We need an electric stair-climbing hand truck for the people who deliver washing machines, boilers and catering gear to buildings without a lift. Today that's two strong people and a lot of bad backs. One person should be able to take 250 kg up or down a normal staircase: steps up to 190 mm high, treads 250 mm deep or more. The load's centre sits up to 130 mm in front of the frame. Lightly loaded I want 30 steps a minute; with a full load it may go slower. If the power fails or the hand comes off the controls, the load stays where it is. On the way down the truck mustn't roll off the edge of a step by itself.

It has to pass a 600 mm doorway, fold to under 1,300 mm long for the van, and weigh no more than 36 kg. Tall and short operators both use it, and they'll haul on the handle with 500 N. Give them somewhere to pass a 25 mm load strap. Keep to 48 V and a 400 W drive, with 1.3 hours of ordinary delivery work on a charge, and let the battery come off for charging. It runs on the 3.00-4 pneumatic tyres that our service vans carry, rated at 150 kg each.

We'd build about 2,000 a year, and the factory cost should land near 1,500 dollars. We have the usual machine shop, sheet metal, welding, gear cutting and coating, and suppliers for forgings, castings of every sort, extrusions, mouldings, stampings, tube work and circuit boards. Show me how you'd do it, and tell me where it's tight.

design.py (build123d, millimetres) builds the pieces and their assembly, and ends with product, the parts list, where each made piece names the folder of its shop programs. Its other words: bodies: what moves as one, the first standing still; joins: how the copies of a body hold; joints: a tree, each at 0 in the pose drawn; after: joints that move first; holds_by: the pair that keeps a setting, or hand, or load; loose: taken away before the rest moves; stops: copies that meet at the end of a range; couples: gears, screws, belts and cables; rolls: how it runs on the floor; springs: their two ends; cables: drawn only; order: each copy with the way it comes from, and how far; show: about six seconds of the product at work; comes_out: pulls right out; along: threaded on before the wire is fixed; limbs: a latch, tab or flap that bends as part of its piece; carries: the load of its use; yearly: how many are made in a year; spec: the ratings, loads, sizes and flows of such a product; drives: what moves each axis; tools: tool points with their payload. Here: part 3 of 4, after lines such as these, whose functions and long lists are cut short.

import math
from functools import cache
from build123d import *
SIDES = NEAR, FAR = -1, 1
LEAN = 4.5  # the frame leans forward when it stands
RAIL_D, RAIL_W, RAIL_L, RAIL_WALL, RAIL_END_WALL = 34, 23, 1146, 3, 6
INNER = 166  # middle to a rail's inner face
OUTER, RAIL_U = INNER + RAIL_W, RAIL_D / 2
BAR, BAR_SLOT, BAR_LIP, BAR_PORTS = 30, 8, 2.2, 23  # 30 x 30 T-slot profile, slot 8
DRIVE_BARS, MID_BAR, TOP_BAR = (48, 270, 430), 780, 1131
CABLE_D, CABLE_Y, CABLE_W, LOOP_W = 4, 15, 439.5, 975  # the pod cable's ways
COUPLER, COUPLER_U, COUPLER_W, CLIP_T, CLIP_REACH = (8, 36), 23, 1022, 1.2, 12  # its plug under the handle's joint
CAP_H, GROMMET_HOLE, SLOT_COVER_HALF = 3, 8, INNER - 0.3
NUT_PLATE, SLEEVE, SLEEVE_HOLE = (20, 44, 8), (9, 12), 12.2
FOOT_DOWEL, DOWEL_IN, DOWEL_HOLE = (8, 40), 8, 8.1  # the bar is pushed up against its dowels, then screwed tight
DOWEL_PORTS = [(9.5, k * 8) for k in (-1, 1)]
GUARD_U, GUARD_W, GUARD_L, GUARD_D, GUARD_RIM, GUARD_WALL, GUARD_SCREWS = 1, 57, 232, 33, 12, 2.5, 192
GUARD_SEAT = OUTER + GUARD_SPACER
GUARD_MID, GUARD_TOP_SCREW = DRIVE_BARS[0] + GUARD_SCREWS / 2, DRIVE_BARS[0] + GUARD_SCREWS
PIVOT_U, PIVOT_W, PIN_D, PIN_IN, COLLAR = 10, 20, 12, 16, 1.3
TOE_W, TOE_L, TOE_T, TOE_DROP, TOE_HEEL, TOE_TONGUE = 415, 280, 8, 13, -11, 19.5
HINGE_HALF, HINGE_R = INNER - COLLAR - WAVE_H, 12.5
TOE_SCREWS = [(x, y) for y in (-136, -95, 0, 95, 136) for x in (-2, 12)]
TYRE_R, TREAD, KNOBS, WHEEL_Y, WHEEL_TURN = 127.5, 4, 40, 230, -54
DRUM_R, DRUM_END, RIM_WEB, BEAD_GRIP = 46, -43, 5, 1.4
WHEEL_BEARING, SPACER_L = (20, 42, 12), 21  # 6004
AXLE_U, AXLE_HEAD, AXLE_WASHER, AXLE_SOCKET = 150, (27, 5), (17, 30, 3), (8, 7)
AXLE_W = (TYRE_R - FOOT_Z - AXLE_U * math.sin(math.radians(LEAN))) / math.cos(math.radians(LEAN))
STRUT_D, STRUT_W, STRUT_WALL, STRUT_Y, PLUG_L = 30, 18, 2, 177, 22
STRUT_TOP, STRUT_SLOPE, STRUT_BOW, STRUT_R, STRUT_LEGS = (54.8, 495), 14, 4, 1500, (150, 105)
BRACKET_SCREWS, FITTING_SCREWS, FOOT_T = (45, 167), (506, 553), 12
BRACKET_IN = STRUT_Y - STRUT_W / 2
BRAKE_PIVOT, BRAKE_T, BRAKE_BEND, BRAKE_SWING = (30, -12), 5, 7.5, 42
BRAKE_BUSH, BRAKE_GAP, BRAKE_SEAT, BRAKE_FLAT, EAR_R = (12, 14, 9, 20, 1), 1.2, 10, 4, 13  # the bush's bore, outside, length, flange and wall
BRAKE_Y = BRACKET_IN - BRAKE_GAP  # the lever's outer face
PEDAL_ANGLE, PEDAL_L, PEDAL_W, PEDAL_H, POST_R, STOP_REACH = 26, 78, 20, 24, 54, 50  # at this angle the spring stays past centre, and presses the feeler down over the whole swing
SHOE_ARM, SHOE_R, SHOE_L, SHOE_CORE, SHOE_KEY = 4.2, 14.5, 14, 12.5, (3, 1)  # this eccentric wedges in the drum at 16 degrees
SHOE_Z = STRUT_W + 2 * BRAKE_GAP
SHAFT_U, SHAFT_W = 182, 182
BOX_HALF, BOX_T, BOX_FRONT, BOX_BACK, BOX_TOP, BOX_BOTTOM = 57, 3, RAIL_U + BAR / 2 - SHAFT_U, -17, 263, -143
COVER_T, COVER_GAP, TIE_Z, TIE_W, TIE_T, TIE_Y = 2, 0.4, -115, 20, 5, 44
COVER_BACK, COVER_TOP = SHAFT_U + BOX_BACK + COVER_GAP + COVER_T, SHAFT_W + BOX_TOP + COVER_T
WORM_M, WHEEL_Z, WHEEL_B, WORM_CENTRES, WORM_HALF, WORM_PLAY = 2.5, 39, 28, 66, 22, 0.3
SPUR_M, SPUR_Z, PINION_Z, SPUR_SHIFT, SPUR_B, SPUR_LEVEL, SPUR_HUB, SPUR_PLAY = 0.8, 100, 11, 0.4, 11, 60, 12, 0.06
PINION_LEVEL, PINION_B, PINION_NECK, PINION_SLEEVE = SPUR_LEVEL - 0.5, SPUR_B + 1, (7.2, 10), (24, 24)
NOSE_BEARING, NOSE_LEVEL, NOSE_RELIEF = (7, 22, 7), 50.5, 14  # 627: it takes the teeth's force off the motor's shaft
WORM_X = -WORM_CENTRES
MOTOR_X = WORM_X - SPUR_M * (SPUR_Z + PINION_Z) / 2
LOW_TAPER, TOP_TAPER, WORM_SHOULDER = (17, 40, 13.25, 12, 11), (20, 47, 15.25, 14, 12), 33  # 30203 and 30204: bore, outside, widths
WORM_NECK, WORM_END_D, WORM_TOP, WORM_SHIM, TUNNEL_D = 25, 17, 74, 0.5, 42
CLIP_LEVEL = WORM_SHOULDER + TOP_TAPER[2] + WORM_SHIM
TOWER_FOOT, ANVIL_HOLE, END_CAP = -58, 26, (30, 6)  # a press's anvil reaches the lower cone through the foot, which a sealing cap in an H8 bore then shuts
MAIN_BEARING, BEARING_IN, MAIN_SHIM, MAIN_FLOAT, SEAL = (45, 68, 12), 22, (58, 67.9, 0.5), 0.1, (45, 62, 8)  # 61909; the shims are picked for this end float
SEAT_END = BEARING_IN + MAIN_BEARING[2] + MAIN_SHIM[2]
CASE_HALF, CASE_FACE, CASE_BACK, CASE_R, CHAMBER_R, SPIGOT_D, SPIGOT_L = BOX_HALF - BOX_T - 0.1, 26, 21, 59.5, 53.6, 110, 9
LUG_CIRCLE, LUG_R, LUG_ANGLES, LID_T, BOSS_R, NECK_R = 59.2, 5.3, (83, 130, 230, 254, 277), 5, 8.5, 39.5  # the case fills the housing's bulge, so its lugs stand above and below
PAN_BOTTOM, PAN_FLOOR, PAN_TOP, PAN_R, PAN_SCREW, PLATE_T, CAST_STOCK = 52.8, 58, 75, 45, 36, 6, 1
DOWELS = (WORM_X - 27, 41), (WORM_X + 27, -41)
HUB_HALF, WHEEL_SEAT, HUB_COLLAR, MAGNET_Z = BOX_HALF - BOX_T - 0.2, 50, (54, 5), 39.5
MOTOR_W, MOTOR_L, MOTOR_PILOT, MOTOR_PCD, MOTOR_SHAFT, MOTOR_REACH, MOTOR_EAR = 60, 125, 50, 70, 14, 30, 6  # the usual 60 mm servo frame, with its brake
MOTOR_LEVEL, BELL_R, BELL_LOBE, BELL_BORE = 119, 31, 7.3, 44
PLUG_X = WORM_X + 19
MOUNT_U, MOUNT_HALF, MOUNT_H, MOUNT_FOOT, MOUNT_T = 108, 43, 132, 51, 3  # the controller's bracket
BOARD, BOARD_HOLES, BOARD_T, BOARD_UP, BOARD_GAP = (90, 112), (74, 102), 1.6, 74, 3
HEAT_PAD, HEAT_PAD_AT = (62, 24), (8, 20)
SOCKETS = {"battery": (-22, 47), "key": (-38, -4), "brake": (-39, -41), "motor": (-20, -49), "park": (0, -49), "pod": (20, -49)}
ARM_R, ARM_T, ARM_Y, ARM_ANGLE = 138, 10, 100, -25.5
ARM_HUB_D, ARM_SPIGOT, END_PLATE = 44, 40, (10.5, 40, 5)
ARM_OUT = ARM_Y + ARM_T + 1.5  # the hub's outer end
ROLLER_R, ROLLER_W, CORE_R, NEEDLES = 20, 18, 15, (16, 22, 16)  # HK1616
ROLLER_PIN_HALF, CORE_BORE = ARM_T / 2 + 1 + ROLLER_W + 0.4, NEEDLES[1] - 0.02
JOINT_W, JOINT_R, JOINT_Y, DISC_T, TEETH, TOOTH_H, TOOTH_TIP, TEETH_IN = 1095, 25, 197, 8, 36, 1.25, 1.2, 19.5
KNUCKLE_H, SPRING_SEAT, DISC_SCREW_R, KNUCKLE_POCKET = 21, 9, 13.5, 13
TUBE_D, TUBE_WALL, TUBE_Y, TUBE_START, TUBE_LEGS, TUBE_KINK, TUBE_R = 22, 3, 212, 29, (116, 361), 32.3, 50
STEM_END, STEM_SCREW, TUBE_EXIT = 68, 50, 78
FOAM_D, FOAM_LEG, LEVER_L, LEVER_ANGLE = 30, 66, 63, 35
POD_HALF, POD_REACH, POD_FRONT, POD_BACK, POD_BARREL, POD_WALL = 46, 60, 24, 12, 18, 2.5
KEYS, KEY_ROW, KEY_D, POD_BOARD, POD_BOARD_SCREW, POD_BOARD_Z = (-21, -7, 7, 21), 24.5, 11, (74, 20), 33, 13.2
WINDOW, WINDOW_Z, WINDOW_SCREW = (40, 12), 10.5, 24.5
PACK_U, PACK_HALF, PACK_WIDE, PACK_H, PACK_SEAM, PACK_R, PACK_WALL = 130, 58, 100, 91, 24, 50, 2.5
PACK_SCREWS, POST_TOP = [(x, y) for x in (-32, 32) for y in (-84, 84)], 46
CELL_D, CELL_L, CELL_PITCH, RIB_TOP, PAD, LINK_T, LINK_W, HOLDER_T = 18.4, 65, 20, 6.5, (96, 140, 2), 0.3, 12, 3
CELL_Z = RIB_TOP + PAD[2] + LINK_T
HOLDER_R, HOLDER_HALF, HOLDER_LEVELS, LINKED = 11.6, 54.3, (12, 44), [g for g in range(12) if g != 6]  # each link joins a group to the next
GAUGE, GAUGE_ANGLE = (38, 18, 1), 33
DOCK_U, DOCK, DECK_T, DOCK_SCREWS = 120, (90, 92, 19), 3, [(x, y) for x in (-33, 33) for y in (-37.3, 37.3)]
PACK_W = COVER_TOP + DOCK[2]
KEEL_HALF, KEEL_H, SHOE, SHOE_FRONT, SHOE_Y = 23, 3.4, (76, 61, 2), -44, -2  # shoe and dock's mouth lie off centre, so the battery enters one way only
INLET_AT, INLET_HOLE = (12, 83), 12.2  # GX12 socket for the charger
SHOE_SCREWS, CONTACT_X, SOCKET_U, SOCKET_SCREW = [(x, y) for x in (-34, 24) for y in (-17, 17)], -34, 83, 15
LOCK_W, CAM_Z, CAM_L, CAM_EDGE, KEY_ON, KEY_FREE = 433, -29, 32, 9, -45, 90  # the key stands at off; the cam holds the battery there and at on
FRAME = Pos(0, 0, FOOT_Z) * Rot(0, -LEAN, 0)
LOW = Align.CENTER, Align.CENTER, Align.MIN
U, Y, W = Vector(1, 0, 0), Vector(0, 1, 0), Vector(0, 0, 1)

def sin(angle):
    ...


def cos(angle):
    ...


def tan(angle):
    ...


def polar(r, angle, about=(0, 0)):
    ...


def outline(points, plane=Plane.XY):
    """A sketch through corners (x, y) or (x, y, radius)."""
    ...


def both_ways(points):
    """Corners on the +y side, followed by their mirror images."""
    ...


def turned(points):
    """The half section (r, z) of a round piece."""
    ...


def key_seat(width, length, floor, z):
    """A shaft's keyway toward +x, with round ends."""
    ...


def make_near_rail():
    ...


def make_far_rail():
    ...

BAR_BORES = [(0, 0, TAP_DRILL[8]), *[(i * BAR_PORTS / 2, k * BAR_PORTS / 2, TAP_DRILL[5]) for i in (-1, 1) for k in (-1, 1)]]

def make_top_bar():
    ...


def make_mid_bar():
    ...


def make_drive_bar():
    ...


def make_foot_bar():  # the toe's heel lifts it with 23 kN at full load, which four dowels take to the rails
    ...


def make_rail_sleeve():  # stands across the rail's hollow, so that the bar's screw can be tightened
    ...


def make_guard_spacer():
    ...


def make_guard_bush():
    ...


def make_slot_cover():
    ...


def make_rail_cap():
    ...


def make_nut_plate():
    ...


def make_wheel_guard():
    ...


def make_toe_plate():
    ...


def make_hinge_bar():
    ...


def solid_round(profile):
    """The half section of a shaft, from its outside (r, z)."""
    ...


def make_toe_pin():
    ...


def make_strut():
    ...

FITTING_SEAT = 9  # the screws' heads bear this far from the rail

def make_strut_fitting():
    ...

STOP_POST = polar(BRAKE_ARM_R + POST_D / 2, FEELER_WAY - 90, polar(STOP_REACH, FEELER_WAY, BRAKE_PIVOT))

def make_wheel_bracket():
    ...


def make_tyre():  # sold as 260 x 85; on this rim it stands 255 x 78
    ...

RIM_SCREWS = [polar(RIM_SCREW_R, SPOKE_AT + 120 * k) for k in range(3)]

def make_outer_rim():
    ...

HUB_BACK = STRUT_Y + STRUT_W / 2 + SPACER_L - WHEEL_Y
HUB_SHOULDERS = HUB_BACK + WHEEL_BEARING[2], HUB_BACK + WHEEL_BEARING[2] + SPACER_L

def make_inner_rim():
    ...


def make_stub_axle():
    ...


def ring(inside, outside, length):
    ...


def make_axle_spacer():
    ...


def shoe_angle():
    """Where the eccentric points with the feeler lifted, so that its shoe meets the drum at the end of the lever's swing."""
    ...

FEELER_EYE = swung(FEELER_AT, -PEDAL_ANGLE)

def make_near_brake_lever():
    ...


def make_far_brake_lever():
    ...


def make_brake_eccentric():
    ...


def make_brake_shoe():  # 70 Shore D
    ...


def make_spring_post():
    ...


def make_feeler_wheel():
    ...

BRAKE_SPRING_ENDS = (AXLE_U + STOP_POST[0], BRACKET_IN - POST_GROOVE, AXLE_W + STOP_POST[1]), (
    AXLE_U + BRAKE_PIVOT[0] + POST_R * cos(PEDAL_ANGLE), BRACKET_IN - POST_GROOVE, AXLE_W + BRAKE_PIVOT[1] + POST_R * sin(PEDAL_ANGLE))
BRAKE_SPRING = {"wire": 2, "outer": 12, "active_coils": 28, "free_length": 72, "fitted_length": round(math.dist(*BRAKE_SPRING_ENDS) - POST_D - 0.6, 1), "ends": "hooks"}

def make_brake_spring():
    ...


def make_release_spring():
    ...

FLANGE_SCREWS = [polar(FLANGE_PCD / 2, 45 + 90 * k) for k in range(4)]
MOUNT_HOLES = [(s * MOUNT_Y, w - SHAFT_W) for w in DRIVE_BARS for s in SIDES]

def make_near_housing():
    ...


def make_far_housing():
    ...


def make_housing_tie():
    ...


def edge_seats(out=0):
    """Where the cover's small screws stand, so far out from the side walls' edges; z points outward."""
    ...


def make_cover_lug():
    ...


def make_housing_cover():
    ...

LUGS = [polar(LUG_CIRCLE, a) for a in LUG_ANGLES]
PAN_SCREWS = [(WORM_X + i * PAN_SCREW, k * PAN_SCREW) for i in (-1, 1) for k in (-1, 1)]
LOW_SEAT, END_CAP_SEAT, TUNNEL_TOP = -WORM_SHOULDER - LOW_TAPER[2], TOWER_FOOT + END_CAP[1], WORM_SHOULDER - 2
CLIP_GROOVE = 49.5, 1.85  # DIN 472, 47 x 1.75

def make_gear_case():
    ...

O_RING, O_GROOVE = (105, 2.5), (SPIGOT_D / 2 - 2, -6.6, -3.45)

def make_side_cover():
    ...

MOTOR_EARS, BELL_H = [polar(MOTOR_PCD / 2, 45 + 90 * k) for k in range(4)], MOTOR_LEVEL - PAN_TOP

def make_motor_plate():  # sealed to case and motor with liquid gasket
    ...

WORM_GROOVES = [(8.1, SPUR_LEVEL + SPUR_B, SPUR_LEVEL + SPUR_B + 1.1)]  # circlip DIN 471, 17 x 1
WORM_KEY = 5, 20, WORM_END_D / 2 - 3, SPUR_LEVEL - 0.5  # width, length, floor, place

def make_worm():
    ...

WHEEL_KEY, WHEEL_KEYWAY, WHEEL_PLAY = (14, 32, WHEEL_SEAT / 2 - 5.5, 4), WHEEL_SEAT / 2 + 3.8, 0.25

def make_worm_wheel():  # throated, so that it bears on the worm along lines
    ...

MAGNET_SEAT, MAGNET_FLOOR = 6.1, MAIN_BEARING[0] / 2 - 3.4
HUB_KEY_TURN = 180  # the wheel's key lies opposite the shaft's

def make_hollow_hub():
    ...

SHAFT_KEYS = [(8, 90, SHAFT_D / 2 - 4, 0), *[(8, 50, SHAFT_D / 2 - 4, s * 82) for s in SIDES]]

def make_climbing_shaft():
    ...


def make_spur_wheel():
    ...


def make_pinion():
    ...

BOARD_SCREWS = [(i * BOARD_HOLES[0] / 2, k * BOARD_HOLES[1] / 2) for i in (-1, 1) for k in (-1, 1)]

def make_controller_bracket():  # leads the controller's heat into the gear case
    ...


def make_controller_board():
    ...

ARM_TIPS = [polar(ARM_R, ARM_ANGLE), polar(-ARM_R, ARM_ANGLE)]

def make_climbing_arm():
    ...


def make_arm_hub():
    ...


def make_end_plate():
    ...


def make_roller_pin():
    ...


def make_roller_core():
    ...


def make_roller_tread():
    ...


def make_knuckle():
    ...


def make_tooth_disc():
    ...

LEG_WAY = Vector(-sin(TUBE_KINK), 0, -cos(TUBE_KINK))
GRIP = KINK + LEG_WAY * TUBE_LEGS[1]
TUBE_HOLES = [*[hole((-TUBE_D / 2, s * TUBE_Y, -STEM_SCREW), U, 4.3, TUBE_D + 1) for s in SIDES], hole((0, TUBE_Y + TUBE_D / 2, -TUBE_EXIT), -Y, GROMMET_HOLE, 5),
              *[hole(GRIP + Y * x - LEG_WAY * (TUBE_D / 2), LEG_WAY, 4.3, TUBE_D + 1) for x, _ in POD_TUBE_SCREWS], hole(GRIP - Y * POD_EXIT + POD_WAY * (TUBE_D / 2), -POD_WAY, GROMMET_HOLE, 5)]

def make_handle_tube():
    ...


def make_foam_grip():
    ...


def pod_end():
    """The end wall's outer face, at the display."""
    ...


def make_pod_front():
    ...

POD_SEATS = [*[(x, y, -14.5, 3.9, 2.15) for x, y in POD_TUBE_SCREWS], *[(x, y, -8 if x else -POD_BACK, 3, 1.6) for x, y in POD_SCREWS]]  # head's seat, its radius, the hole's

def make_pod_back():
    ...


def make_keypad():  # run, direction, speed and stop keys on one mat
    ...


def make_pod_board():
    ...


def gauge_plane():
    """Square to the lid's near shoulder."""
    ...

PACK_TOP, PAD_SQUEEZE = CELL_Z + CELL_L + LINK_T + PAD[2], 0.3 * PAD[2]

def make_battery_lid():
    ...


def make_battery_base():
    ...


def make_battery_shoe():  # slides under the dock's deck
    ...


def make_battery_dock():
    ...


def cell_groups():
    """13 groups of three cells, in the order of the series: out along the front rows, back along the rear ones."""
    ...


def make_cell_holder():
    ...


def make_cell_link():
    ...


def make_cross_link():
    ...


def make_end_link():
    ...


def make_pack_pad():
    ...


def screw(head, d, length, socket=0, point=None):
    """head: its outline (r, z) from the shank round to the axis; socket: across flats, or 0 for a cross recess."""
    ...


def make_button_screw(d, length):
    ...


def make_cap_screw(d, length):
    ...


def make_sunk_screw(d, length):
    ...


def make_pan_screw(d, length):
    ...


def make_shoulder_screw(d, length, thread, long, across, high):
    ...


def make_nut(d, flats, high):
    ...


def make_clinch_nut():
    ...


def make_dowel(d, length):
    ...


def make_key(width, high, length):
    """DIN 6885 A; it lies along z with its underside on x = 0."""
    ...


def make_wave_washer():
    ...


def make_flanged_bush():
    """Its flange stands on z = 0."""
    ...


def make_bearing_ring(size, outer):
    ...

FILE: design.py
def make_main_bearing_ring(outer):
    bore, outside, wide = MAIN_BEARING
    pitch, ball = (bore + outside) / 4, 3.2
    with BuildPart() as part:
        add(ring(2 * pitch + 4, outside, wide) if outer else ring(bore, 2 * pitch - 4, wide))
        with Locations((0, 0, wide / 2)):
            Torus(pitch, ball + 0.03 * outer, mode=Mode.SUBTRACT if outer else Mode.ADD)
    return part.part


def make_taper_cup(size):
    bore, outside, wide, _, cup = size
    race = 0.385 * outside
    with BuildPart() as part:
        revolve(turned([(race, 0), (outside / 2, 0, 1), (outside / 2, cup), (race + cup * tan(13), cup)]))
    return part.part


def make_taper_cone(size):
    bore, outside, wide, cone, cup = size
    race = 0.385 * outside - 0.04
    with BuildPart() as part:
        revolve(turned([(bore / 2, wide - cone), (race + (wide - cone) * tan(13), wide - cone), (race + cup * tan(13), cup), (bore / 2 + 4.5, wide), (bore / 2, wide, 1)]))
    return part.part


def make_lip_seal():
    r, out, wide = SEAL[0] / 2, SEAL[1] / 2, SEAL[2]
    with BuildPart() as part:
        revolve(turned([(r + 1.5, 0), (out - 0.7, 0), (out, 0.7), (out, wide), (out - 3, wide), (out - 3, 2), (r + 2.5, 2), (r + 2.5, wide - 0.4), (r + 1.5, wide - 0.4), (r, 5), (r + 1.4, 2), (r, 0.5)]))
    return part.part


def make_end_cap():
    """A rubber-covered steel cup; its shut end lies on z = 0."""
    out, wide, wall = END_CAP[0] / 2, END_CAP[1], 1.5
    with BuildPart() as part:
        revolve(turned([(0, 0), (out, 0), (out, wide - 0.5), (out - 0.5, wide), (out - wall, wide), (out - wall, wall), (0, wall)]))
    return part.part


def make_o_ring():
    with BuildPart() as part:
        Torus((O_RING[0] + O_RING[1] + 0.5) / 2, O_RING[1] / 2)
    return part.part


def make_circlip(inside, outside, thick, gap):
    with BuildPart() as part:
        add(ring(inside, outside, thick))
        Box(gap, outside, 3 * thick, align=(Align.CENTER, Align.MAX, Align.CENTER), mode=Mode.SUBTRACT)
    return part.part


def make_round(profile):
    with BuildPart() as part:
        revolve(solid_round(profile))
    return part.part


def make_block(*size):
    with BuildPart() as part:
        Box(*size, align=LOW)
    return part.part


def make_tube_grommet():
    """Its flanges follow the tube, which runs along x under it."""
    r, tube = GROMMET_HOLE / 2, TUBE_D / 2
    with BuildPart() as part:
        for across, outer, inner in ((r + 1.3, tube + 1, tube), (r, tube, tube - TUBE_WALL), (r + 0.7, tube - TUBE_WALL, tube - TUBE_WALL - 1)):
            with BuildPart():
                add(Plane((-tube, 0, -tube), z_dir=U) * ring(2 * inner, 2 * outer, TUBE_D))
                Cylinder(across, TUBE_D, mode=Mode.INTERSECT)
        Hole(CABLE_D / 2)
    return part.part


def make_rail_grommet():
    r, wall = GROMMET_HOLE / 2, RAIL_WALL
    with BuildPart() as part:
        revolve(turned([(CABLE_D / 2, 1), (r + 1.3, 1, 0.6), (r + 1.3, 0), (r, 0), (r, -wall), (r + 1, -wall), (r + 0.3, -wall - 1), (CABLE_D / 2, -wall - 1)]))
    return part.part


def make_coupler_half():
    """Plug or socket, from the face where they meet."""
    r, length = COUPLER[0] / 2, COUPLER[1] / 2
    return make_round([(r, 0), (r, length - 6), (CABLE_D / 2 + 0.6, length)])


def make_p_clip():
    """The cable runs along y over x = 0; the screw is at +x."""
    r, end = COUPLER[0] / 2, CLIP_REACH + 5
    with BuildPart() as part:
        with BuildSketch(Plane.XZ):
            with Locations((0, r + CLIP_T)):
                Circle(r + CLIP_T)
            Rectangle(end, 2 * CLIP_T, align=Align.MIN)
            with Locations((0, r + CLIP_T)):
                Circle(r, mode=Mode.SUBTRACT)
        extrude(amount=5, both=True)
        with Locations((CLIP_REACH, 0, 2 * CLIP_T)):
            Hole(2.2)
    return part.part


def make_charging_socket():
    """GX12; its flange lies inside the wall on z = 0, and the plug comes from +z."""
    with BuildPart() as part:
        revolve(turned([(0, -6.5), (6, -6.5), (6, -2), (7.5, -2), (7.5, 0), (6, 0), (6, 9.1), (5.6, 9.5), (4.8, 9.5), (4.8, 1), (0, 1)]))
        with Locations((-2.7, 0, -10), (2.7, 0, -10)):
            Cylinder(0.5, 17.5, align=LOW)
    return part.part


def make_cell():
    r = CELL_D / 2
    return make_round([(r - 0.4, 0), (r, 0.5), (r, CELL_L - 1.7), (r - 0.4, CELL_L - 1.2), (3.3, CELL_L - 1.2), (3.3, CELL_L)])


def make_vent_plug():
    return screw([(5, 0), (7, 0), (7, 5), (0, 5)], 10, 7, 5)


MOTOR_KEY = 5, 20, MOTOR_SHAFT / 2 - 3, 12.5 - MOTOR_REACH


def rotor_profile(gap=0):
    r, drum = MOTOR_SHAFT / 2, 15 + gap
    return [(r, 16 - gap), (drum, 16 - gap), (drum, 76 + gap), (r, 76 + gap), (r, MOTOR_L - 13 + gap)]


def make_motor():  # 60 mm flange; the brake is in its top end
    with BuildPart() as part:
        with BuildSketch():
            RectangleRounded(MOTOR_W, MOTOR_W, 4)
            with Locations(*MOTOR_EARS):
                Circle(2.75, mode=Mode.SUBTRACT)
        extrude(amount=MOTOR_EAR)
        with BuildSketch(Plane.XY.offset(MOTOR_EAR)):
            Rectangle(MOTOR_W, MOTOR_W)
            Circle(MOTOR_W / 2 - 0.2, mode=Mode.INTERSECT)
        extrude(amount=MOTOR_L - MOTOR_EAR)
        with Locations((0, 0, -3)):
            Cylinder(MOTOR_PILOT / 2 - 0.015, 3, align=LOW)
        revolve(solid_round([(r + 0.05, z) for r, z in [(MOTOR_SHAFT / 2, -3), *rotor_profile(0.5)]]), mode=Mode.SUBTRACT)
    return part.part


def make_motor_shaft():
    with BuildPart() as part:
        revolve(solid_round([(MOTOR_SHAFT / 2 - 0.4, -MOTOR_REACH), (MOTOR_SHAFT / 2, 0.4 - MOTOR_REACH), *rotor_profile()]))
        add(key_seat(*MOTOR_KEY), mode=Mode.SUBTRACT)
    return part.part


def make_clamping_lever():
    with BuildPart() as part:
        revolve(solid_round([(3.2, -40), (4, -39.2), (4, 0), (6.5, 0), (6.5, 5), (8, 5), (7, 26, 1.5)]))
        for x, z, wide, high in ((0, 20, 11, 10), (LEVER_L, 31, 7.5, 5)):
            with BuildSketch(Plane((x, 0, z), x_dir=Y, z_dir=U)):
                RectangleRounded(wide, high, 1.5)
        loft()
        with BuildSketch(Plane.XY.offset(26)):
            Circle(4.5)
            Circle(3.8, mode=Mode.SUBTRACT)
            RegularPolygon(1.7, 6)
        extrude(amount=-2, mode=Mode.SUBTRACT)
    return part.part


def make_display():
    """About the end wall's outer face."""
    with BuildPart() as part:
        with Locations((0, 0, -POD_WALL - 7)):
            Box(2 * WINDOW_SCREW + 5, WINDOW[1] + 2, 7, align=LOW)
        with BuildSketch(Plane.XY.offset(-POD_WALL)):
            RectangleRounded(*WINDOW, 1.5)
        extrude(amount=POD_WALL - 0.3)
        with Locations((-WINDOW_SCREW, 0, 0), (WINDOW_SCREW, 0, 0)):
            Hole(1, POD_WALL + 5)
    return part.part


def make_gauge():
    """A membrane with a test key and four lamps, curved to the lid's shoulder."""
    with BuildPart() as part:
        Cylinder(PACK_R + GAUGE[2], GAUGE[0] + 2, rotation=(0, 90, 0))
        with BuildSketch():
            RectangleRounded(*GAUGE[:2], 3)
        extrude(amount=2 * PACK_R, mode=Mode.INTERSECT)
        with BuildSketch(Plane.XY.offset(PACK_R)):
            with Locations((-11, -2)):
                Circle(3.5)
            with Locations(*[(-2 + 5.5 * k, -3) for k in range(4)]):
                Circle(1.5)
        extrude(amount=GAUGE[2] + 0.4)
        Cylinder(PACK_R, GAUGE[0] + 2, rotation=(0, 90, 0), mode=Mode.SUBTRACT)
    return part.part


BLADE = 9, 1, 6  # reach, thickness, height
PLUG_H, PLUG_EAR = 11, 3.5


def make_battery_plug():
    """Hangs under the shoe; its two sockets open forward."""
    with BuildPart() as part:
        with Locations((0, 0, -PLUG_H)):
            Box(16, 22, PLUG_H, align=LOW)
        with BuildSketch():
            SlotOverall(44, 10, rotation=90)
            with Locations((0, -17), (0, 17)):
                Circle(2.15, mode=Mode.SUBTRACT)
        extrude(amount=-PLUG_EAR)
        with Locations((-8, -5, -7), (-8, 5, -7)):
            Box(2 * BLADE[0] + 1, BLADE[1] + 0.1, BLADE[2] + 0.4, mode=Mode.SUBTRACT)
    return part.part


def make_dock_contacts():
    with BuildPart() as part:
        Box(9.6, 40, 12, align=LOW)
        with Locations(*[(4.8, s * 5, DOCK[2] - KEEL_H - SHOE[2] - 7) for s in SIDES]):
            Box(*BLADE, align=(Align.MIN, Align.CENTER, Align.CENTER))
        with Locations((0, -SOCKET_SCREW), (0, SOCKET_SCREW)):
            Hole(1.5, 8)
    return part.part


def make_lock_case():
    """About the cover's outer face; z points back, y up."""
    with BuildPart() as part:
        revolve(turned([(4.55, CAM_Z + 2.2), (8, CAM_Z + 2.2), (8, -COVER_T), (6, -COVER_T), (6, 3), (4.55, 3)]))
    return part.part


def make_lock_plug():
    with BuildPart() as part:
        revolve(solid_round([(4.5, CAM_Z), (4.5, 3)]))
        with BuildSketch(Plane.XY.offset(CAM_Z)):
            Polygon((0, 0), polar(2 * CAM_L, 90 + KEY_ON - CAM_EDGE), polar(2 * CAM_L, 90 + CAM_EDGE), align=None)
            Circle(CAM_L, mode=Mode.INTERSECT)
            Circle(7)
        extrude(amount=2)
        with Locations((0, 0, 3)):
            Box(2.1, 7.2, 48, mode=Mode.SUBTRACT)
    return part.part


BOW = 8.5, 34, 12.5, 5  # from, to, half height, thickness
TANG, RING_Z, RING_R = 10, 29, 8.5


def make_key_blade():
    with BuildPart() as part:
        bitting = [(BOW[0] + TANG, 3.5), (2, 3.5), (0, 2.2), (-3, 3.2), (-7, 1.8), (-11, 3), (-15, 1.9), (-18, 2.4), (-21, 0)]
        extrude(outline([(y, z) for z, y in both_ways(bitting)], Plane.YZ), 1, both=True)
    return part.part


def make_key_bow():
    with BuildPart() as part:
        with BuildSketch(Plane.YZ):
            add(outline([(y, z, r) for z, y, r in both_ways([(BOW[0], BOW[2], 9), (BOW[1], BOW[2] - 1, 4)])]))
            with Locations((0, RING_Z)):
                SlotOverall(17, 3.6, mode=Mode.SUBTRACT)
        extrude(amount=BOW[3] / 2, both=True)
        fillet(part.faces().filter_by(Axis.X).edges(), 0.6)
        with Locations((0, 0, BOW[0])):
            Box(1.95, 6.95, TANG, align=LOW, mode=Mode.SUBTRACT)
    return part.part


def make_key_ring():
    with BuildPart() as part:
        Torus(RING_R, 0.7)
    return part.part


# Places ---------------------------------------------------------------------------------------------------------------
def at(u, y, w, z=W, x=None):
    """A place on the frame, with the directions of the piece's z and x."""
    return FRAME * Plane((u, y, w), x_dir=x or (Y if abs(z.X) > 0.5 else U), z_dir=z).location


def beside(side, u, y, w, turn=0):
    """z points outward on that side, y up the frame."""
    return at(u, side * y, w, side * Y, -side * U) * Rot(0, 0, turn)


def facing(u, y, w, turn=0):
    """z points to the near side, x back."""
    return at(u, y, w, -Y, U) * Rot(0, 0, turn)


FLIP = Rot(180, 0, 0)
TOE = Pos(at(PIVOT_U, 0, PIVOT_W).position)
WHEEL = {s: beside(s, AXLE_U, WHEEL_Y, AXLE_W, WHEEL_TURN) for s in SIDES}
BRAKE = {s: facing(AXLE_U + BRAKE_PIVOT[0], s * BRAKE_Y, AXLE_W + BRAKE_PIVOT[1], PEDAL_ANGLE) for s in SIDES}
HOUSING, CASE, WORM = at(SHAFT_U, 0, SHAFT_W), facing(SHAFT_U, 0, SHAFT_W), at(SHAFT_U + WORM_X, 0, SHAFT_W)
PLATE = HOUSING * Pos(0, 0, PAN_TOP)
MOTOR, PINION = HOUSING * Pos(MOTOR_X, 0, MOTOR_LEVEL), HOUSING * Pos(MOTOR_X, 0, PINION_LEVEL) * Rot(0, 0, 180)
ROTOR = MOTOR * Rot(0, 0, 180)
MOUNT = at(MOUNT_U, 0, SHAFT_W + PAN_TOP + PLATE_T)
CONTROLLER = MOUNT * Plane((MOUNT_T + BOARD_GAP, 0, BOARD_UP), x_dir=Y, z_dir=U).location
TIPS = [CASE * Pos(*tip, -s * (ARM_Y + ARM_T / 2)) for s in SIDES for tip in ARM_TIPS]
ROLLERS = [tip * turn for tip in TIPS for turn in (Pos(), FLIP)]  # z points away from the arm
ROLLER_MID = ROLLER_PIN_HALF - 0.2 - ROLLER_W / 2
HANDLE = at(RAIL_U, 0, JOINT_W)
JOINT = {s: beside(s, RAIL_U, JOINT_Y, JOINT_W) for s in SIDES}
POD = HANDLE * Plane(GRIP, x_dir=-Y, z_dir=LEG_WAY).location
PACK, LOCK = at(PACK_U, 0, PACK_W), at(COVER_BACK, 0, LOCK_W, U)
SHOE_PLACE = PACK * Pos(0, 0, -KEEL_H - SHOE[2])
INLET = PACK * Pos(*INLET_AT, PACK_WALL) * FLIP
COUPLER_Y = OUTER + CLIP_T + COUPLER[0] / 2
RING_DROP = 15.8
KEY_PLACES = [LOCK, LOCK * Plane((0, -RING_DROP - RING_R - RING_Z - 0.65, RING_Z), x_dir=U, z_dir=Y).location]
GROUPS = cell_groups()
BMS, PACK_FUSE, PACK_FUSE_AT = (60, 80, 8), (11, 30, 7), (39, -6)
SENSOR_TIP, SENSOR_L = MAIN_BEARING[0] / 2 + 2, 26


def on_brake(side, place, out=0, way=1):
    """On a brake lever, so far out from its outer face; z points outward (way 1) or inward."""
    return BRAKE[side] * Plane((*place, -side * out), x_dir=U, z_dir=-side * way * W).location


def eccentric_place(side):
    return on_brake(side, (0, 0)) * Rot(0, 0, -side * shoe_angle())


def between(a, b, length):
    """Along the line from a to b, for a piece of that length in its middle."""
    a, b = Vector(a), Vector(b)
    return FRAME * Plane((a + b) / 2, z_dir=b - a).location * Pos(0, 0, -length / 2)


def spring_ends(side):
    return [(u, side * y, w) for u, y, w in BRAKE_SPRING_ENDS]


def strip_place(groups, top):
    """The link over these groups of cells; the rear ones lie turned round."""
    rear = groups[0] > 6
    cells = [GROUPS[g][-1 if rear else 0] for g in groups]
    return PACK * Pos(*[sum(c) / len(cells) for c in zip(*cells)], CELL_Z + (CELL_L if top else -LINK_T)) * Rot(0, 0, 180 * rear)


if __name__ == "__main__":
    drive_bar, cap, nut_plate, guard, toe_pin = make_drive_bar(), make_rail_cap(), make_nut_plate(), make_wheel_guard(), make_toe_pin()
    strut, fitting, bracket, tyre, outer_rim, inner_rim = make_strut(), make_strut_fitting(), make_wheel_bracket(), make_tyre(), make_outer_rim(), make_inner_rim()
    axle, spacer, eccentric, shoe, post, feeler = make_stub_axle(), make_axle_spacer(), make_brake_eccentric(), make_brake_shoe(), make_spring_post(), make_feeler_wheel()
    brake_spring, release_spring, lug, arm, arm_hub = make_brake_spring(), make_release_spring(), make_cover_lug(), make_climbing_arm(), make_arm_hub()
    roller_pin, core, tread, knuckle, disc = make_roller_pin(), make_roller_core(), make_roller_tread(), make_knuckle(), make_tooth_disc()
    holder, cell_link, end_link, pad, end_plate = make_cell_holder(), make_cell_link(), make_end_link(), make_pack_pad(), make_end_plate()
    button, socket, sunk, pan, washer = cache(make_button_screw), cache(make_cap_screw), cache(make_sunk_screw), cache(make_pan_screw), cache(ring)
    nut, race, parallel_key = cache(make_nut), cache(make_bearing_ring), cache(make_key)
    clinch, dowel, seal, grip, lever = make_clinch_nut(), cache(make_dowel), make_lip_seal(), make_foam_grip(), make_clamping_lever()
    sleeve, guard_spacer, guard_bush, feeler_screw = make_rail_sleeve(), make_guard_spacer(), make_guard_bush(), make_shoulder_screw(8, 16, 6, 11, 13, 5.5)
    cell, magnet, blade, bow, grommet = make_cell(), make_round([(3, 0), (3, 3)]), make_key_blade(), make_key_bow(), make_tube_grommet()
    wave_washer, bush, coupler, main_race = make_wave_washer(), make_flanged_bush(), make_coupler_half(), cache(make_main_bearing_ring)

    assembly = Compound(children=[
        at(0, -INNER, 0) * make_near_rail(),  # Near rail-1
        at(0, INNER, 0) * make_far_rail(),  # Far rail-1
        facing(RAIL_U, 0, DRIVE_BARS[0]) * make_foot_bar(),  # Foot bar-1
        *[beside(s, RAIL_U + x, INNER + DOWEL_IN - FOOT_DOWEL[1], DRIVE_BARS[0] + y) * dowel(*FOOT_DOWEL) for s in SIDES for x, y in DOWEL_PORTS],  # Foot dowel
        *[facing(RAIL_U, 0, w) * drive_bar for w in DRIVE_BARS[1:]],  # Drive bar
        *[beside(s, RAIL_U, INNER, w) * sleeve for s in SIDES for w in (*DRIVE_BARS, TOP_BAR)],  # Rail sleeve
        facing(RAIL_U, 0, MID_BAR) * make_mid_bar(),  # Mid bar-1
        facing(RAIL_U, 0, TOP_BAR) * make_top_bar(),  # Top bar-1
        facing(RAIL_U, 0, DRIVE_BARS[2] + BAR / 2) * make_slot_cover(),  # Slot cover-1
        *[at(RAIL_U, s * (INNER + RAIL_W / 2), RAIL_L, W, s * U) * cap for s in SIDES],  # Rail cap
        *[beside(s, RAIL_U, OUTER - RAIL_WALL - NUT_PLATE[2], JOINT_W) * nut_plate for s in SIDES],  # Nut plate
        *[beside(s, RAIL_U, OUTER, w) * button(8, 40) for s in SIDES for w in (*DRIVE_BARS[1:], TOP_BAR)],  # Bar screw
        *[beside(s, RAIL_U + x, OUTER, MID_BAR + y) * button(5, 35) for s in SIDES for x, y, _ in BAR_BORES[1:]],  # Mid bar screw
        *[at(GUARD_U, s * OUTER, GUARD_MID, U, s * Y) * guard for s in SIDES],  # Wheel guard
        *[beside(s, RAIL_U, OUTER, DRIVE_BARS[0]) * guard_spacer for s in SIDES],  # Guard spacer
        *[beside(s, RAIL_U, OUTER, GUARD_TOP_SCREW) * guard_bush for s in SIDES],  # Guard bush
        *[beside(s, RAIL_U, GUARD_SEAT, DRIVE_BARS[0]) * washer(8.4, 16, 1.6) for s in SIDES],  # Foot washer
        *[beside(s, RAIL_U, GUARD_SEAT, GUARD_TOP_SCREW) * washer(5.3, 15, 1.2) for s in SIDES],  # Guard washer
        *[beside(s, RAIL_U, GUARD_SEAT + 1.6, DRIVE_BARS[0]) * button(8, 40) for s in SIDES],  # Foot screw
        *[beside(s, RAIL_U, GUARD_SEAT + 1.2, GUARD_TOP_SCREW) * button(5, 25) for s in SIDES],  # Guard screw
        beside(FAR, RAIL_U, OUTER, LOOP_W) * make_rail_grommet(),  # Rail grommet-1
        at(COUPLER_U, COUPLER_Y, COUPLER_W + 6, -W) * coupler,  # Cable socket-1
        at(COUPLER_U, COUPLER_Y, COUPLER_W + 6) * coupler,  # Cable plug-1
        beside(FAR, COUPLER_U, OUTER, COUPLER_W) * make_p_clip(),  # Cable clip-1
        beside(FAR, COUPLER_U - CLIP_REACH, OUTER + 2 * CLIP_T, COUPLER_W) * button(4, 6),  # Clip screw-1

        TOE * Pos(0, 0, -TOE_DROP - TOE_T) * make_toe_plate(),  # Toe plate-1
        TOE * Rot(90, 0, 0) * make_hinge_bar(),  # Hinge bar-1
        *[TOE * Pos(x, y, -TOE_DROP - TOE_T) * FLIP * sunk(5, 20) for x, y in TOE_SCREWS],  # Toe screw
        *[beside(s, PIVOT_U, INNER, PIVOT_W) * toe_pin for s in SIDES],  # Toe pin
        *[beside(s, PIVOT_U, HINGE_HALF, PIVOT_W) * wave_washer for s in SIDES],  # Wave washer
        *[beside(s, PIVOT_U, OUTER, PIVOT_W) * washer(8.4, 16, 1.6) for s in SIDES],  # Pin washer
        *[beside(s, PIVOT_U, OUTER + 1.6, PIVOT_W) * button(8, 12) for s in SIDES],  # Pin screw

        *[facing(STRUT_TOP[0], s * STRUT_Y, STRUT_TOP[1], STRUT_SLOPE) * strut for s in SIDES],  # Strut
        *[facing(RAIL_D, s * STRUT_Y, STRUT_TOP[1]) * fitting for s in SIDES],  # Strut fitting
        *[at(RAIL_D + FITTING_SEAT, s * STRUT_Y, w, U) * socket(5, 16) for s in SIDES for w in FITTING_SCREWS],  # Fitting screw
        *[facing(AXLE_U, s * STRUT_Y, AXLE_W) * bracket for s in SIDES],  # Wheel bracket
        *[at(RAIL_D + FOOT_T - 1, s * STRUT_Y, w, U) * socket(6, 20) for s in SIDES for w in BRACKET_SCREWS],  # Bracket screw
        *[WHEEL[s] * tyre for s in SIDES],  # Tyre
        *[WHEEL[s] * outer_rim for s in SIDES],  # Outer rim
        *[WHEEL[s] * inner_rim for s in SIDES],  # Inner rim
        *[WHEEL[s] * Pos(x, y, -RIM_WEB) * FLIP * socket(6, 16) for s in SIDES for x, y in RIM_SCREWS],  # Rim screw
        *[WHEEL[s] * Pos(0, 0, z) * race(WHEEL_BEARING, True) for s in SIDES for z in (HUB_BACK, HUB_SHOULDERS[1])],  # Wheel bearing outer ring
        *[WHEEL[s] * Pos(0, 0, z) * race(WHEEL_BEARING, False) for s in SIDES for z in (HUB_BACK, HUB_SHOULDERS[1])],  # Wheel bearing inner ring
        *[WHEEL[s] * Pos(0, 0, z - SPACER_L) * spacer for s in SIDES for z in (HUB_BACK, HUB_SHOULDERS[1])],  # Axle spacer
        *[WHEEL[s] * Pos(0, 0, HUB_SHOULDERS[1] + WHEEL_BEARING[2]) * axle for s in SIDES],  # Stub axle
        *[beside(s, AXLE_U, BRACKET_IN, AXLE_W) * FLIP * washer(*AXLE_WASHER) for s in SIDES],  # Axle washer
        *[beside(s, AXLE_U, BRACKET_IN - AXLE_WASHER[2], AXLE_W) * FLIP * nut(16, 24, 8) for s in SIDES],  # Axle nut

        BRAKE[NEAR] * make_near_brake_lever(),  # Near brake lever-1
        BRAKE[FAR] * make_far_brake_lever(),  # Far brake lever-1
        *[on_brake(s, (0, 0), out, way) * bush for s in SIDES for out, way in ((BRAKE_GAP, -1), (BRAKE_GAP + STRUT_W, 1))],  # Brake bush
        *[eccentric_place(s) * eccentric for s in SIDES],  # Brake eccentric
        *[eccentric_place(s) * Pos(SHOE_ARM, 0, SHOE_Z + SHOE_L / 2) * shoe for s in SIDES],  # Brake shoe
        *[on_brake(s, (0, 0), -BRAKE_T, -1) * washer(5.3, 15, 1.2) for s in SIDES],  # Brake washer
        *[on_brake(s, (0, 0), -BRAKE_T - 1.2, -1) * button(5, 12) for s in SIDES],  # Brake screw
        *[on_brake(s, FEELER_EYE, -BRAKE_T - 0.2, -1) * feeler for s in SIDES],  # Feeler wheel
        *[on_brake(s, FEELER_EYE, -BRAKE_T, -1) * feeler_screw for s in SIDES],  # Feeler screw
        *[on_brake(s, FEELER_EYE) * nut(6, 10, 5.2) for s in SIDES],  # Feeler nut
        *[on_brake(s, (POST_R, 0)) * nut(8, 13, 6.8) for s in SIDES],  # Post nut
        *[place * post for s in SIDES for place in (on_brake(s, (POST_R, 0), -BRAKE_T, -1), beside(s, AXLE_U + STOP_POST[0], BRACKET_IN, AXLE_W + STOP_POST[1]) * FLIP)],  # Spring post
        *[between(*spring_ends(s), BRAKE_SPRING["fitted_length"]) * brake_spring for s in SIDES],  # Brake spring

        HOUSING * make_near_housing(),  # Near housing-1
        HOUSING * make_far_housing(),  # Far housing-1
        at(COVER_BACK - COVER_T - TIE_T, 0, SHAFT_W + TIE_Z, U) * make_housing_tie(),  # Housing tie-1
        *[HOUSING * seat.location * lug for seat in edge_seats()],  # Cover lug
        *[at(SHAFT_U + BOX_FRONT + BOX_T, y, SHAFT_W + z, U) * clinch for y, z in MOUNT_HOLES],  # Clinch nut
        *[at(RAIL_U - BAR / 2, y, SHAFT_W + z, -U) * sunk(6, 40) for y, z in MOUNT_HOLES],  # Housing screw
        HOUSING * make_housing_cover(),  # Housing cover-1
        *[at(COVER_BACK, s * TIE_Y, SHAFT_W + TIE_Z, U) * button(4, 8) for s in SIDES],  # Cover screw
        *[HOUSING * seat.location * button(3, 8) for seat in edge_seats(COVER_T)],  # Edge screw
        *[at(SHAFT_U + x, s * BOX_HALF, SHAFT_W + z, s * Y) * socket(8, 20) for s in SIDES for x, z in FLANGE_SCREWS],  # Flange screw

        CASE * make_gear_case(),  # Gear case-1
        CASE * Pos(0, 0, CASE_FACE) * make_side_cover(),  # Side cover-1
        CASE * Pos(0, 0, CASE_FACE + sum(O_GROOVE[1:]) / 2) * make_o_ring(),  # O-ring-1
        *[CASE * Pos(x, y, CASE_FACE + LID_T) * socket(5, 16) for x, y in LUGS],  # Side cover screw
        *[beside(s, SHAFT_U, BEARING_IN, SHAFT_W) * main_race(True) for s in SIDES],  # Main bearing outer ring
        *[beside(s, SHAFT_U, BEARING_IN, SHAFT_W) * main_race(False) for s in SIDES],  # Main bearing inner ring
        *[beside(s, SHAFT_U, SEAT_END - MAIN_SHIM[2], SHAFT_W) * washer(*MAIN_SHIM) for s in SIDES],  # Main shim
        *[beside(s, SHAFT_U, CASE_HALF - 1.5, SHAFT_W) * FLIP * seal for s in SIDES],  # Lip seal
        CASE * make_hollow_hub(),  # Hollow hub-1
        CASE * Rot(0, 0, HUB_KEY_TURN) * make_worm_wheel(),  # Worm wheel-1
        CASE * Rot(0, 0, HUB_KEY_TURN) * Pos(WHEEL_KEY[2], 0, WHEEL_KEY[3]) * parallel_key(WHEEL_KEY[0], 9, WHEEL_KEY[1]),  # Wheel key-1
        *[at(SHAFT_U, -MAGNET_Z, SHAFT_W + s * MAGNET_FLOOR, s * W) * magnet for s in SIDES],  # Park magnet
        at(SHAFT_U, -MAGNET_Z, SHAFT_W + SENSOR_TIP) * make_round([(4, 0), (4, SENSOR_L)]),  # Park sensor-1
        WORM * make_worm(),  # Worm-1
        WORM * Pos(0, 0, LOW_SEAT) * make_taper_cup(LOW_TAPER),  # Lower worm bearing cup-1
        WORM * Pos(0, 0, LOW_SEAT) * make_taper_cone(LOW_TAPER),  # Lower worm bearing cone-1
        WORM * Pos(0, 0, TOWER_FOOT) * make_end_cap(),  # End cap-1
        WORM * Pos(0, 0, CLIP_LEVEL - WORM_SHIM) * FLIP * make_taper_cup(TOP_TAPER),  # Upper worm bearing cup-1
        WORM * Pos(0, 0, CLIP_LEVEL - WORM_SHIM) * FLIP * make_taper_cone(TOP_TAPER),  # Upper worm bearing cone-1
        WORM * Pos(0, 0, CLIP_LEVEL - WORM_SHIM) * washer(37, 46.9, WORM_SHIM),  # Worm shim-1
        WORM * Pos(0, 0, CLIP_LEVEL) * make_circlip(41, CLIP_GROOVE[0], 1.75, 8),  # Bore circlip-1
        WORM * Pos(WORM_KEY[2], 0, WORM_KEY[3]) * parallel_key(WORM_KEY[0], 5, WORM_KEY[1]),  # Worm key-1
        WORM * Pos(0, 0, SPUR_LEVEL) * make_spur_wheel(),  # Spur wheel-1
        WORM * Pos(0, 0, SPUR_LEVEL + SPUR_B) * make_circlip(2 * WORM_GROOVES[0][0], 20.8, 1, 2.5),  # Shaft circlip-1
        PLATE * make_motor_plate(),  # Motor plate-1
        *[PLATE * Pos(x, y, -7) * dowel(4, 12) for x, y in DOWELS],  # Dowel
        *[PLATE * Pos(x, y, PLATE_T) * socket(5, 16) for x, y in PAN_SCREWS[:2]],  # Front plate screw
        *[PLATE * Pos(x, y, PLATE_T + MOUNT_T) * socket(5, 20) for x, y in PAN_SCREWS[2:]],  # Rear plate screw
        PLATE * Pos(PLUG_X, 0, PLATE_T) * washer(10.2, 14, 1),  # Plug seal-1
        PLATE * Pos(PLUG_X, 0, PLATE_T + 1) * make_vent_plug(),  # Oil plug-1
        MOTOR * make_motor(),  # Motor-1
        ROTOR * make_motor_shaft(),  # Motor rotor-1
        ROTOR * Pos(MOTOR_KEY[2], 0, MOTOR_KEY[3]) * parallel_key(MOTOR_KEY[0], 5, MOTOR_KEY[1]),  # Motor key-1
        PINION * make_pinion(),  # Pinion-1
        HOUSING * Pos(MOTOR_X, 0, NOSE_LEVEL) * race(NOSE_BEARING, True),  # Nose bearing outer ring-1
        HOUSING * Pos(MOTOR_X, 0, NOSE_LEVEL) * race(NOSE_BEARING, False),  # Nose bearing inner ring-1
        *[MOTOR * Pos(x, y, MOTOR_EAR) * socket(5, 16) for x, y in MOTOR_EARS],  # Motor screw
        MOUNT * make_controller_bracket(),  # Controller bracket-1
        CONTROLLER * make_controller_board(),  # Controller board-1
        CONTROLLER * Pos(*HEAT_PAD_AT, -BOARD_GAP) * make_block(*HEAT_PAD, BOARD_GAP + 0.5),  # Thermal pad-1
        *[CONTROLLER * Pos(x, y, -BOARD_GAP) * washer(3.2, 6, BOARD_GAP) for x, y in BOARD_SCREWS],  # Board spacer
        *[CONTROLLER * Pos(x, y, BOARD_T) * pan(3, 8) for x, y in BOARD_SCREWS],  # Board screw

        CASE * make_climbing_shaft(),  # Climbing shaft-1
        CASE * Pos(SHAFT_KEYS[0][2], 0, 0) * parallel_key(SHAFT_KEYS[0][0], 7, SHAFT_KEYS[0][1]),  # Hub key-1
        *[CASE * Pos(floor, 0, -z) * parallel_key(width, 7, length) for width, length, floor, z in SHAFT_KEYS[1:]],  # Shaft key
        *[at(SHAFT_U, s * HUB_HALF, SHAFT_W, s * Y, U) * arm_hub for s in SIDES],  # Arm hub
        *[facing(SHAFT_U, s * (ARM_Y + ARM_T / 2) + ARM_T / 2, SHAFT_W) * arm for s in SIDES],  # Climbing arm
        *[beside(s, SHAFT_U, ARM_OUT, SHAFT_W) * end_plate for s in SIDES],  # End plate
        *[beside(s, SHAFT_U, ARM_OUT + END_PLATE[2], SHAFT_W) * button(10, 25) for s in SIDES],  # Shaft screw
        *[tip * roller_pin for tip in TIPS],  # Roller pin
        *[place * Pos(0, 0, ARM_T / 2) * washer(16.05, 29, 1) for place in ROLLERS],  # Thrust washer
        *[place * Pos(0, 0, ROLLER_MID) * core for place in ROLLERS],  # Roller core
        *[place * Pos(0, 0, ROLLER_MID) * tread for place in ROLLERS],  # Roller tread
        *[place * Pos(0, 0, ROLLER_MID - NEEDLES[2] / 2) * washer(20, *NEEDLES[1:]) for place in ROLLERS],  # Needle cup
        *[place * Pos(0, 0, ROLLER_MID - NEEDLES[2] / 2 + 1) * washer(NEEDLES[0], 19.96, NEEDLES[2] - 2) for place in ROLLERS],  # Needles
        *[place * Pos(0, 0, ROLLER_PIN_HALF) * washer(8.4, 24, 2) for place in ROLLERS],  # Roller washer
        *[place * Pos(0, 0, ROLLER_PIN_HALF + 2) * button(8, 12) for place in ROLLERS],  # Roller screw

        *[JOINT[s] * disc for s in SIDES],  # Tooth disc
        *[JOINT[s] * Pos(0, k * DISC_SCREW_R, -1.5) * sunk(5, 16) for s in SIDES for k in (-1, 1)],  # Disc screw
        *[JOINT[s] * Pos(0, 0, -1.5) * release_spring for s in SIDES],  # Release spring
        *[JOINT[s] * knuckle for s in SIDES],  # Knuckle
        *[JOINT[s] * Pos(0, 0, KNUCKLE_H) * Rot(0, 0, 90 + s * (90 - LEVER_ANGLE)) * lever for s in SIDES],  # Clamping lever
        HANDLE * make_handle_tube(),  # Handle tube-1
        *[at(RAIL_U + k * TUBE_D / 2, s * TUBE_Y, JOINT_W - STEM_SCREW, k * U) * button(4, 10) for s in SIDES for k in (-1, 1)],  # Stem screw
        *[HANDLE * Plane(GRIP, x_dir=(s * Y).cross(LEG_WAY), z_dir=LEG_WAY).location * grip for s in SIDES],  # Foam grip
        *[HANDLE * Plane(h["at"], x_dir=run, z_dir=-Vector(h["along"])).location * grommet for h, run in zip([h for h in TUBE_HOLES if h["d"] == GROMMET_HOLE], (W, Y))],  # Tube grommet
        POD * make_pod_front(),  # Pod front-1
        POD * make_pod_back(),  # Pod back-1
        POD * Pos(0, KEY_ROW, POD_FRONT - POD_WALL) * make_keypad(),  # Keypad-1
        POD * Pos(0, KEY_ROW, POD_BOARD_Z) * make_pod_board(),  # Pod board-1
        *[POD * Pos(s * POD_BOARD_SCREW, KEY_ROW, POD_BOARD_Z) * FLIP * pan(2.9, 8) for s in SIDES],  # Pod board screw
        POD * pod_end().location * make_display(),  # Display-1
        *[POD * pod_end().location * Pos(s * WINDOW_SCREW, 0, 0) * pan(2, 6) for s in SIDES],  # Display screw
        *[POD * Pos(x, y, z) * FLIP * pan(3.9, 35) for x, y, z, *_ in POD_SEATS[:2]],  # Pod clamp screw
        *[POD * Pos(x, y, z) * FLIP * pan(2.9, 19) for x, y, z, *_ in POD_SEATS[2:]],  # Pod screw

        at(DOCK_U, 0, COVER_TOP) * make_battery_dock(),  # Battery dock-1
        *[at(DOCK_U + x, y, COVER_TOP - COVER_T) * FLIP * pan(3.9, 13) for x, y in DOCK_SCREWS],  # Dock screw
        at(SOCKET_U, 0, COVER_TOP) * make_dock_contacts(),  # Dock contacts-1
        *[at(SOCKET_U, s * SOCKET_SCREW, COVER_TOP - COVER_T) * FLIP * pan(3, 8) for s in SIDES],  # Contact screw
        LOCK * make_lock_case(),  # Key switch-1
        LOCK * make_lock_plug(),  # Key switch plug-1
        LOCK * nut(12, 15, 3),  # Key switch nut-1
        *[place * blade for place in KEY_PLACES],  # Key blade
        *[place * bow for place in KEY_PLACES],  # Key bow
        LOCK * Pos(0, -RING_DROP, RING_Z) * make_key_ring(),  # Key ring-1
        PACK * make_battery_base(),  # Battery base-1
        INLET * make_charging_socket(),  # Charging socket-1
        INLET * Pos(0, 0, PACK_WALL) * nut(12, 14, 2),  # Charging socket nut-1
        PACK * make_battery_lid(),  # Battery lid-1
        *[PACK * Pos(x, y, POST_TOP - PACK_WALL) * FLIP * pan(3.9, 16) for x, y in PACK_SCREWS],  # Battery screw
        SHOE_PLACE * make_battery_shoe(),  # Battery shoe-1
        SHOE_PLACE * Pos(CONTACT_X, 0, 0) * make_battery_plug(),  # Battery plug-1
        *[SHOE_PLACE * Pos(x, y, -PLUG_EAR) * FLIP * pan(3.9, 13) for x, y in SHOE_SCREWS[:2]],  # Plug screw
        *[SHOE_PLACE * Pos(x, y, 0) * FLIP * pan(3.9, 9.5) for x, y in SHOE_SCREWS[2:]],  # Shoe screw
        *[PACK * Pos(x, y, CELL_Z + g % 2 * CELL_L) * Rot(g % 2 * 180, 0, 0) * cell for g, group in enumerate(GROUPS) for x, y in group],  # Cell
        *[PACK * Pos(0, 0, CELL_Z + z) * holder for z in HOLDER_LEVELS],  # Cell holder
        *[strip_place((g, g + 1), g % 2 == 0) * cell_link for g in LINKED],  # Cell link
        PACK * Pos(*GROUPS[6][0], CELL_Z + CELL_L) * make_cross_link(),  # Cross link-1
        *[strip_place((g,), g > 0) * end_link for g in (0, len(GROUPS) - 1)],  # End link
        *[PACK * Pos(0, 0, z) * pad for z in (RIB_TOP, PACK_TOP - PAD[2])],  # Pack pad
        PACK * Pos(0, 0, PACK_TOP) * make_block(*BMS),  # Protection board-1
        PACK * Pos(*PACK_FUSE_AT, PACK_TOP) * make_block(*PACK_FUSE),  # Pack fuse-1
        PACK * gauge_plane().location * make_gauge(),  # Charge gauge-1
    ])


# Product --------------------------------------------------------------------------------------------------------------
def spot(place, x=0, y=0, z=0):
    return [round(c, 3) for c in (place * Pos(x, y, z)).position]


def way(u, y, w):
    """A direction on the frame."""
    return [round(c, 6) for c in (Rot(0, -LEAN, 0) * Pos(u, y, w)).position]


def toward(place, x=0, y=0, z=1):
    return [round(c, 6) for c in (place * Pos(x, y, z)).position - place.position]


def all_of(name, count, first=1):
    return [f"{name}-{k}" for k in range(first, first + count)]


def side_of(side, *names, each=1):
    """The copies of these pieces on one side; the near ones come first."""
    return [copy for name in names for copy in all_of(name, each, 1 + each * (side == FAR))]


def one(side, name):
    return side_of(side, name)[0]


def lever_post(side):
    return side_of(side, "Spring post", each=2)[0]


def stop_post(side):
    return side_of(side, "Spring post", each=2)[1]


def put(copies, come_from=None, travel=60, **more):
    step = {"put": copies if isinstance(copies, list) else [copies], **more}
    return {**step, "from": come_from, "travel": travel} if come_from else step


def group(name, *steps):
    return {"group": name, "steps": list(steps)}


def cable(d, finish, *legs):
    """legs: a body, a place and the points about that place."""
    stations = [(body, Vector(spot(place, *p))) for body, place, points in legs for p in points]
    headings = [(b - a).normalized() for (_, a), (_, b) in zip(stations, stations[1:])]
    tangents = [(a + b).normalized() for a, b in zip([headings[0], *headings], [*headings, headings[-1]])]
    return {"d": d, "finish": finish, "through": [[body, [*p], [round(c, 4) for c in t]] for (body, p), t in zip(stations, tangents)]}


def onto_board(place, height):
    return "frame", CONTROLLER, [(*place, height + 14), (*place, height)]


def into_socket(name, y=0, height=8.5):
    return onto_board((SOCKETS[name][0] + y, SOCKETS[name][1]), height)


def made(material, finish, *names, **more):
    return {name: {"folder": name.lower().replace(" ", "_"), "material": material, "finish": finish, **more} for name in names}


def bought(what, *names, **more):
    return {name: {"bought": what, **more} for name in names}


def locked(what, *names, **more):
    """The truck is jolted at every step, so what is screwed into metal is locked."""
    return bought(f"{what} with thread lock", *names, **more)

def thread(male, d, pitch, start, end):
    return {"male": male, "d": d, "pitch": pitch, "from": list(start), "to": list(end)}


NAMED = {NEAR: "near", FAR: "far"}
BACK, FRONT, UP, DOWN = way(1, 0, 0), way(-1, 0, 0), way(0, 0, 1), way(0, 0, -1)
OUT, IN = {s: [0, s, 0] for s in SIDES}, {s: [0, -s, 0] for s in SIDES}
BLACK, DARK, ZINC, BRIGHT = "black powder paint", "blackened steel", "zinc steel", "anodised aluminium"
HANDLE_RANGE, LEVER_TURNS, LEG_FLEX, BATTERY_TRAVEL = (-20.2, 331.4), 1260, 0.5, 130
LEG_ROOT = GRIP - LEG_WAY * TUBE_R * (1 - cos(45)) + Y * (TUBE_Y - TUBE_R * (1 - cos(45)))
WORM_RATIO, SPUR_RATIO = WHEEL_Z, SPUR_Z / PINION_Z
MOTOR_TORQUE, MOTOR_PEAK, TOP_RPM, EFFICIENCY = 1.27, 3.8, 6000, 0.4  # the efficiency is that of starting from rest, with a friction of 0.1 in the worm
RATED, PEAK = [round(torque * WORM_RATIO * SPUR_RATIO * EFFICIENCY) for torque in (MOTOR_TORQUE, MOTOR_PEAK)]
CLIMB_LOAD = 420  # N m: truck, payload and the balancing hand on the level arm
PAYLOAD, HALVES = 250, ("Near housing-1", "Far housing-1")


def rail_steps(s):
    return [put(f"{NAMED[s].title()} rail-1"), put(one(s, "Nut plate"), UP, 80), put(one(s, "Tooth disc"), OUT[s], 20), put(side_of(s, "Disc screw", each=2), OUT[s], 20),
            put(side_of(s, "Rail sleeve", each=4), IN[s], 25)]


def side_steps(s):
    return [
        put([one(s, "Pin washer"), *side_of(s, "Bar screw", each=3), *side_of(s, "Mid bar screw", each=4)], OUT[s], 50),
        put(one(s, "Pin screw"), OUT[s], 20), put(one(s, "Wheel guard"), OUT[s], 20), put(side_of(s, "Guard spacer", "Guard bush"), OUT[s], 15),
        put(side_of(s, "Foot washer", "Guard washer"), OUT[s], 15), put(side_of(s, "Foot screw", "Guard screw"), OUT[s], 42)]


def wheel_steps(s):
    outer, inner = side_of(s, "Wheel bearing outer ring", each=2), side_of(s, "Wheel bearing inner ring", each=2)
    spacers = side_of(s, "Axle spacer", each=2)
    return [
        group(f"{NAMED[s]} wheel", put(one(s, "Inner rim")), put([outer[0], inner[0]], IN[s]), put(spacers[1], OUT[s]), put([outer[1], inner[1]], OUT[s]),
              put(one(s, "Tyre"), OUT[s], 100), put(one(s, "Outer rim"), OUT[s]), put(side_of(s, "Rim screw", each=3), IN[s]),
              put(one(s, "Stub axle"), OUT[s], 130), put(spacers[0], IN[s])),
        put(f"@{NAMED[s]} wheel", OUT[s], 120), put(one(s, "Axle washer"), IN[s], 20), put(one(s, "Axle nut"), IN[s], 20)]


def brake_steps(s):
    bushes = side_of(s, "Brake bush", each=2)
    return [
        put([bushes[0], stop_post(s)], IN[s], 30), put(bushes[1], OUT[s], 15),
        group(f"{NAMED[s]} eccentric", put(one(s, "Brake eccentric")), put(one(s, "Brake shoe"), OUT[s])),  # the shoe is moulded on
        put(f"@{NAMED[s]} eccentric", OUT[s], 40),
        group(f"{NAMED[s]} brake", put(f"{NAMED[s].title()} brake lever-1"), put(lever_post(s), IN[s]), put(one(s, "Feeler wheel"), IN[s]), put(one(s, "Feeler screw"), IN[s]),
              put(side_of(s, "Feeler nut", "Post nut"), OUT[s])),
        put(f"@{NAMED[s]} brake", IN[s], 30), put(one(s, "Brake washer"), IN[s], 10), put(one(s, "Brake screw"), IN[s], 20)]


def strut_steps(s):
    return [
        group(f"{NAMED[s]} strut", put(one(s, "Strut")), put(one(s, "Strut fitting"), way(-sin(STRUT_SLOPE), 0, cos(STRUT_SLOPE))),
              put(one(s, "Wheel bracket"), way(sin(STRUT_SLOPE - STRUT_BOW), 0, -cos(STRUT_SLOPE - STRUT_BOW)))),
        put(f"@{NAMED[s]} strut", BACK), put(side_of(s, "Fitting screw", each=2), BACK, 60), put(side_of(s, "Bracket screw", each=2), BACK, 30)]


def roller_steps(k):
    out = toward(ROLLERS[k - 1])
    return [
        group(f"roller {k}", put(f"Roller core-{k}"), put(f"Roller tread-{k}", out, 30), put([f"Needle cup-{k}", f"Needles-{k}"], out, 30)),  # the tread is moulded on
        put(f"Thrust washer-{k}", out, 25), put(f"@roller {k}", out, 25), put(f"Roller washer-{k}", out, 10), put(f"Roller screw-{k}", out, 20)]
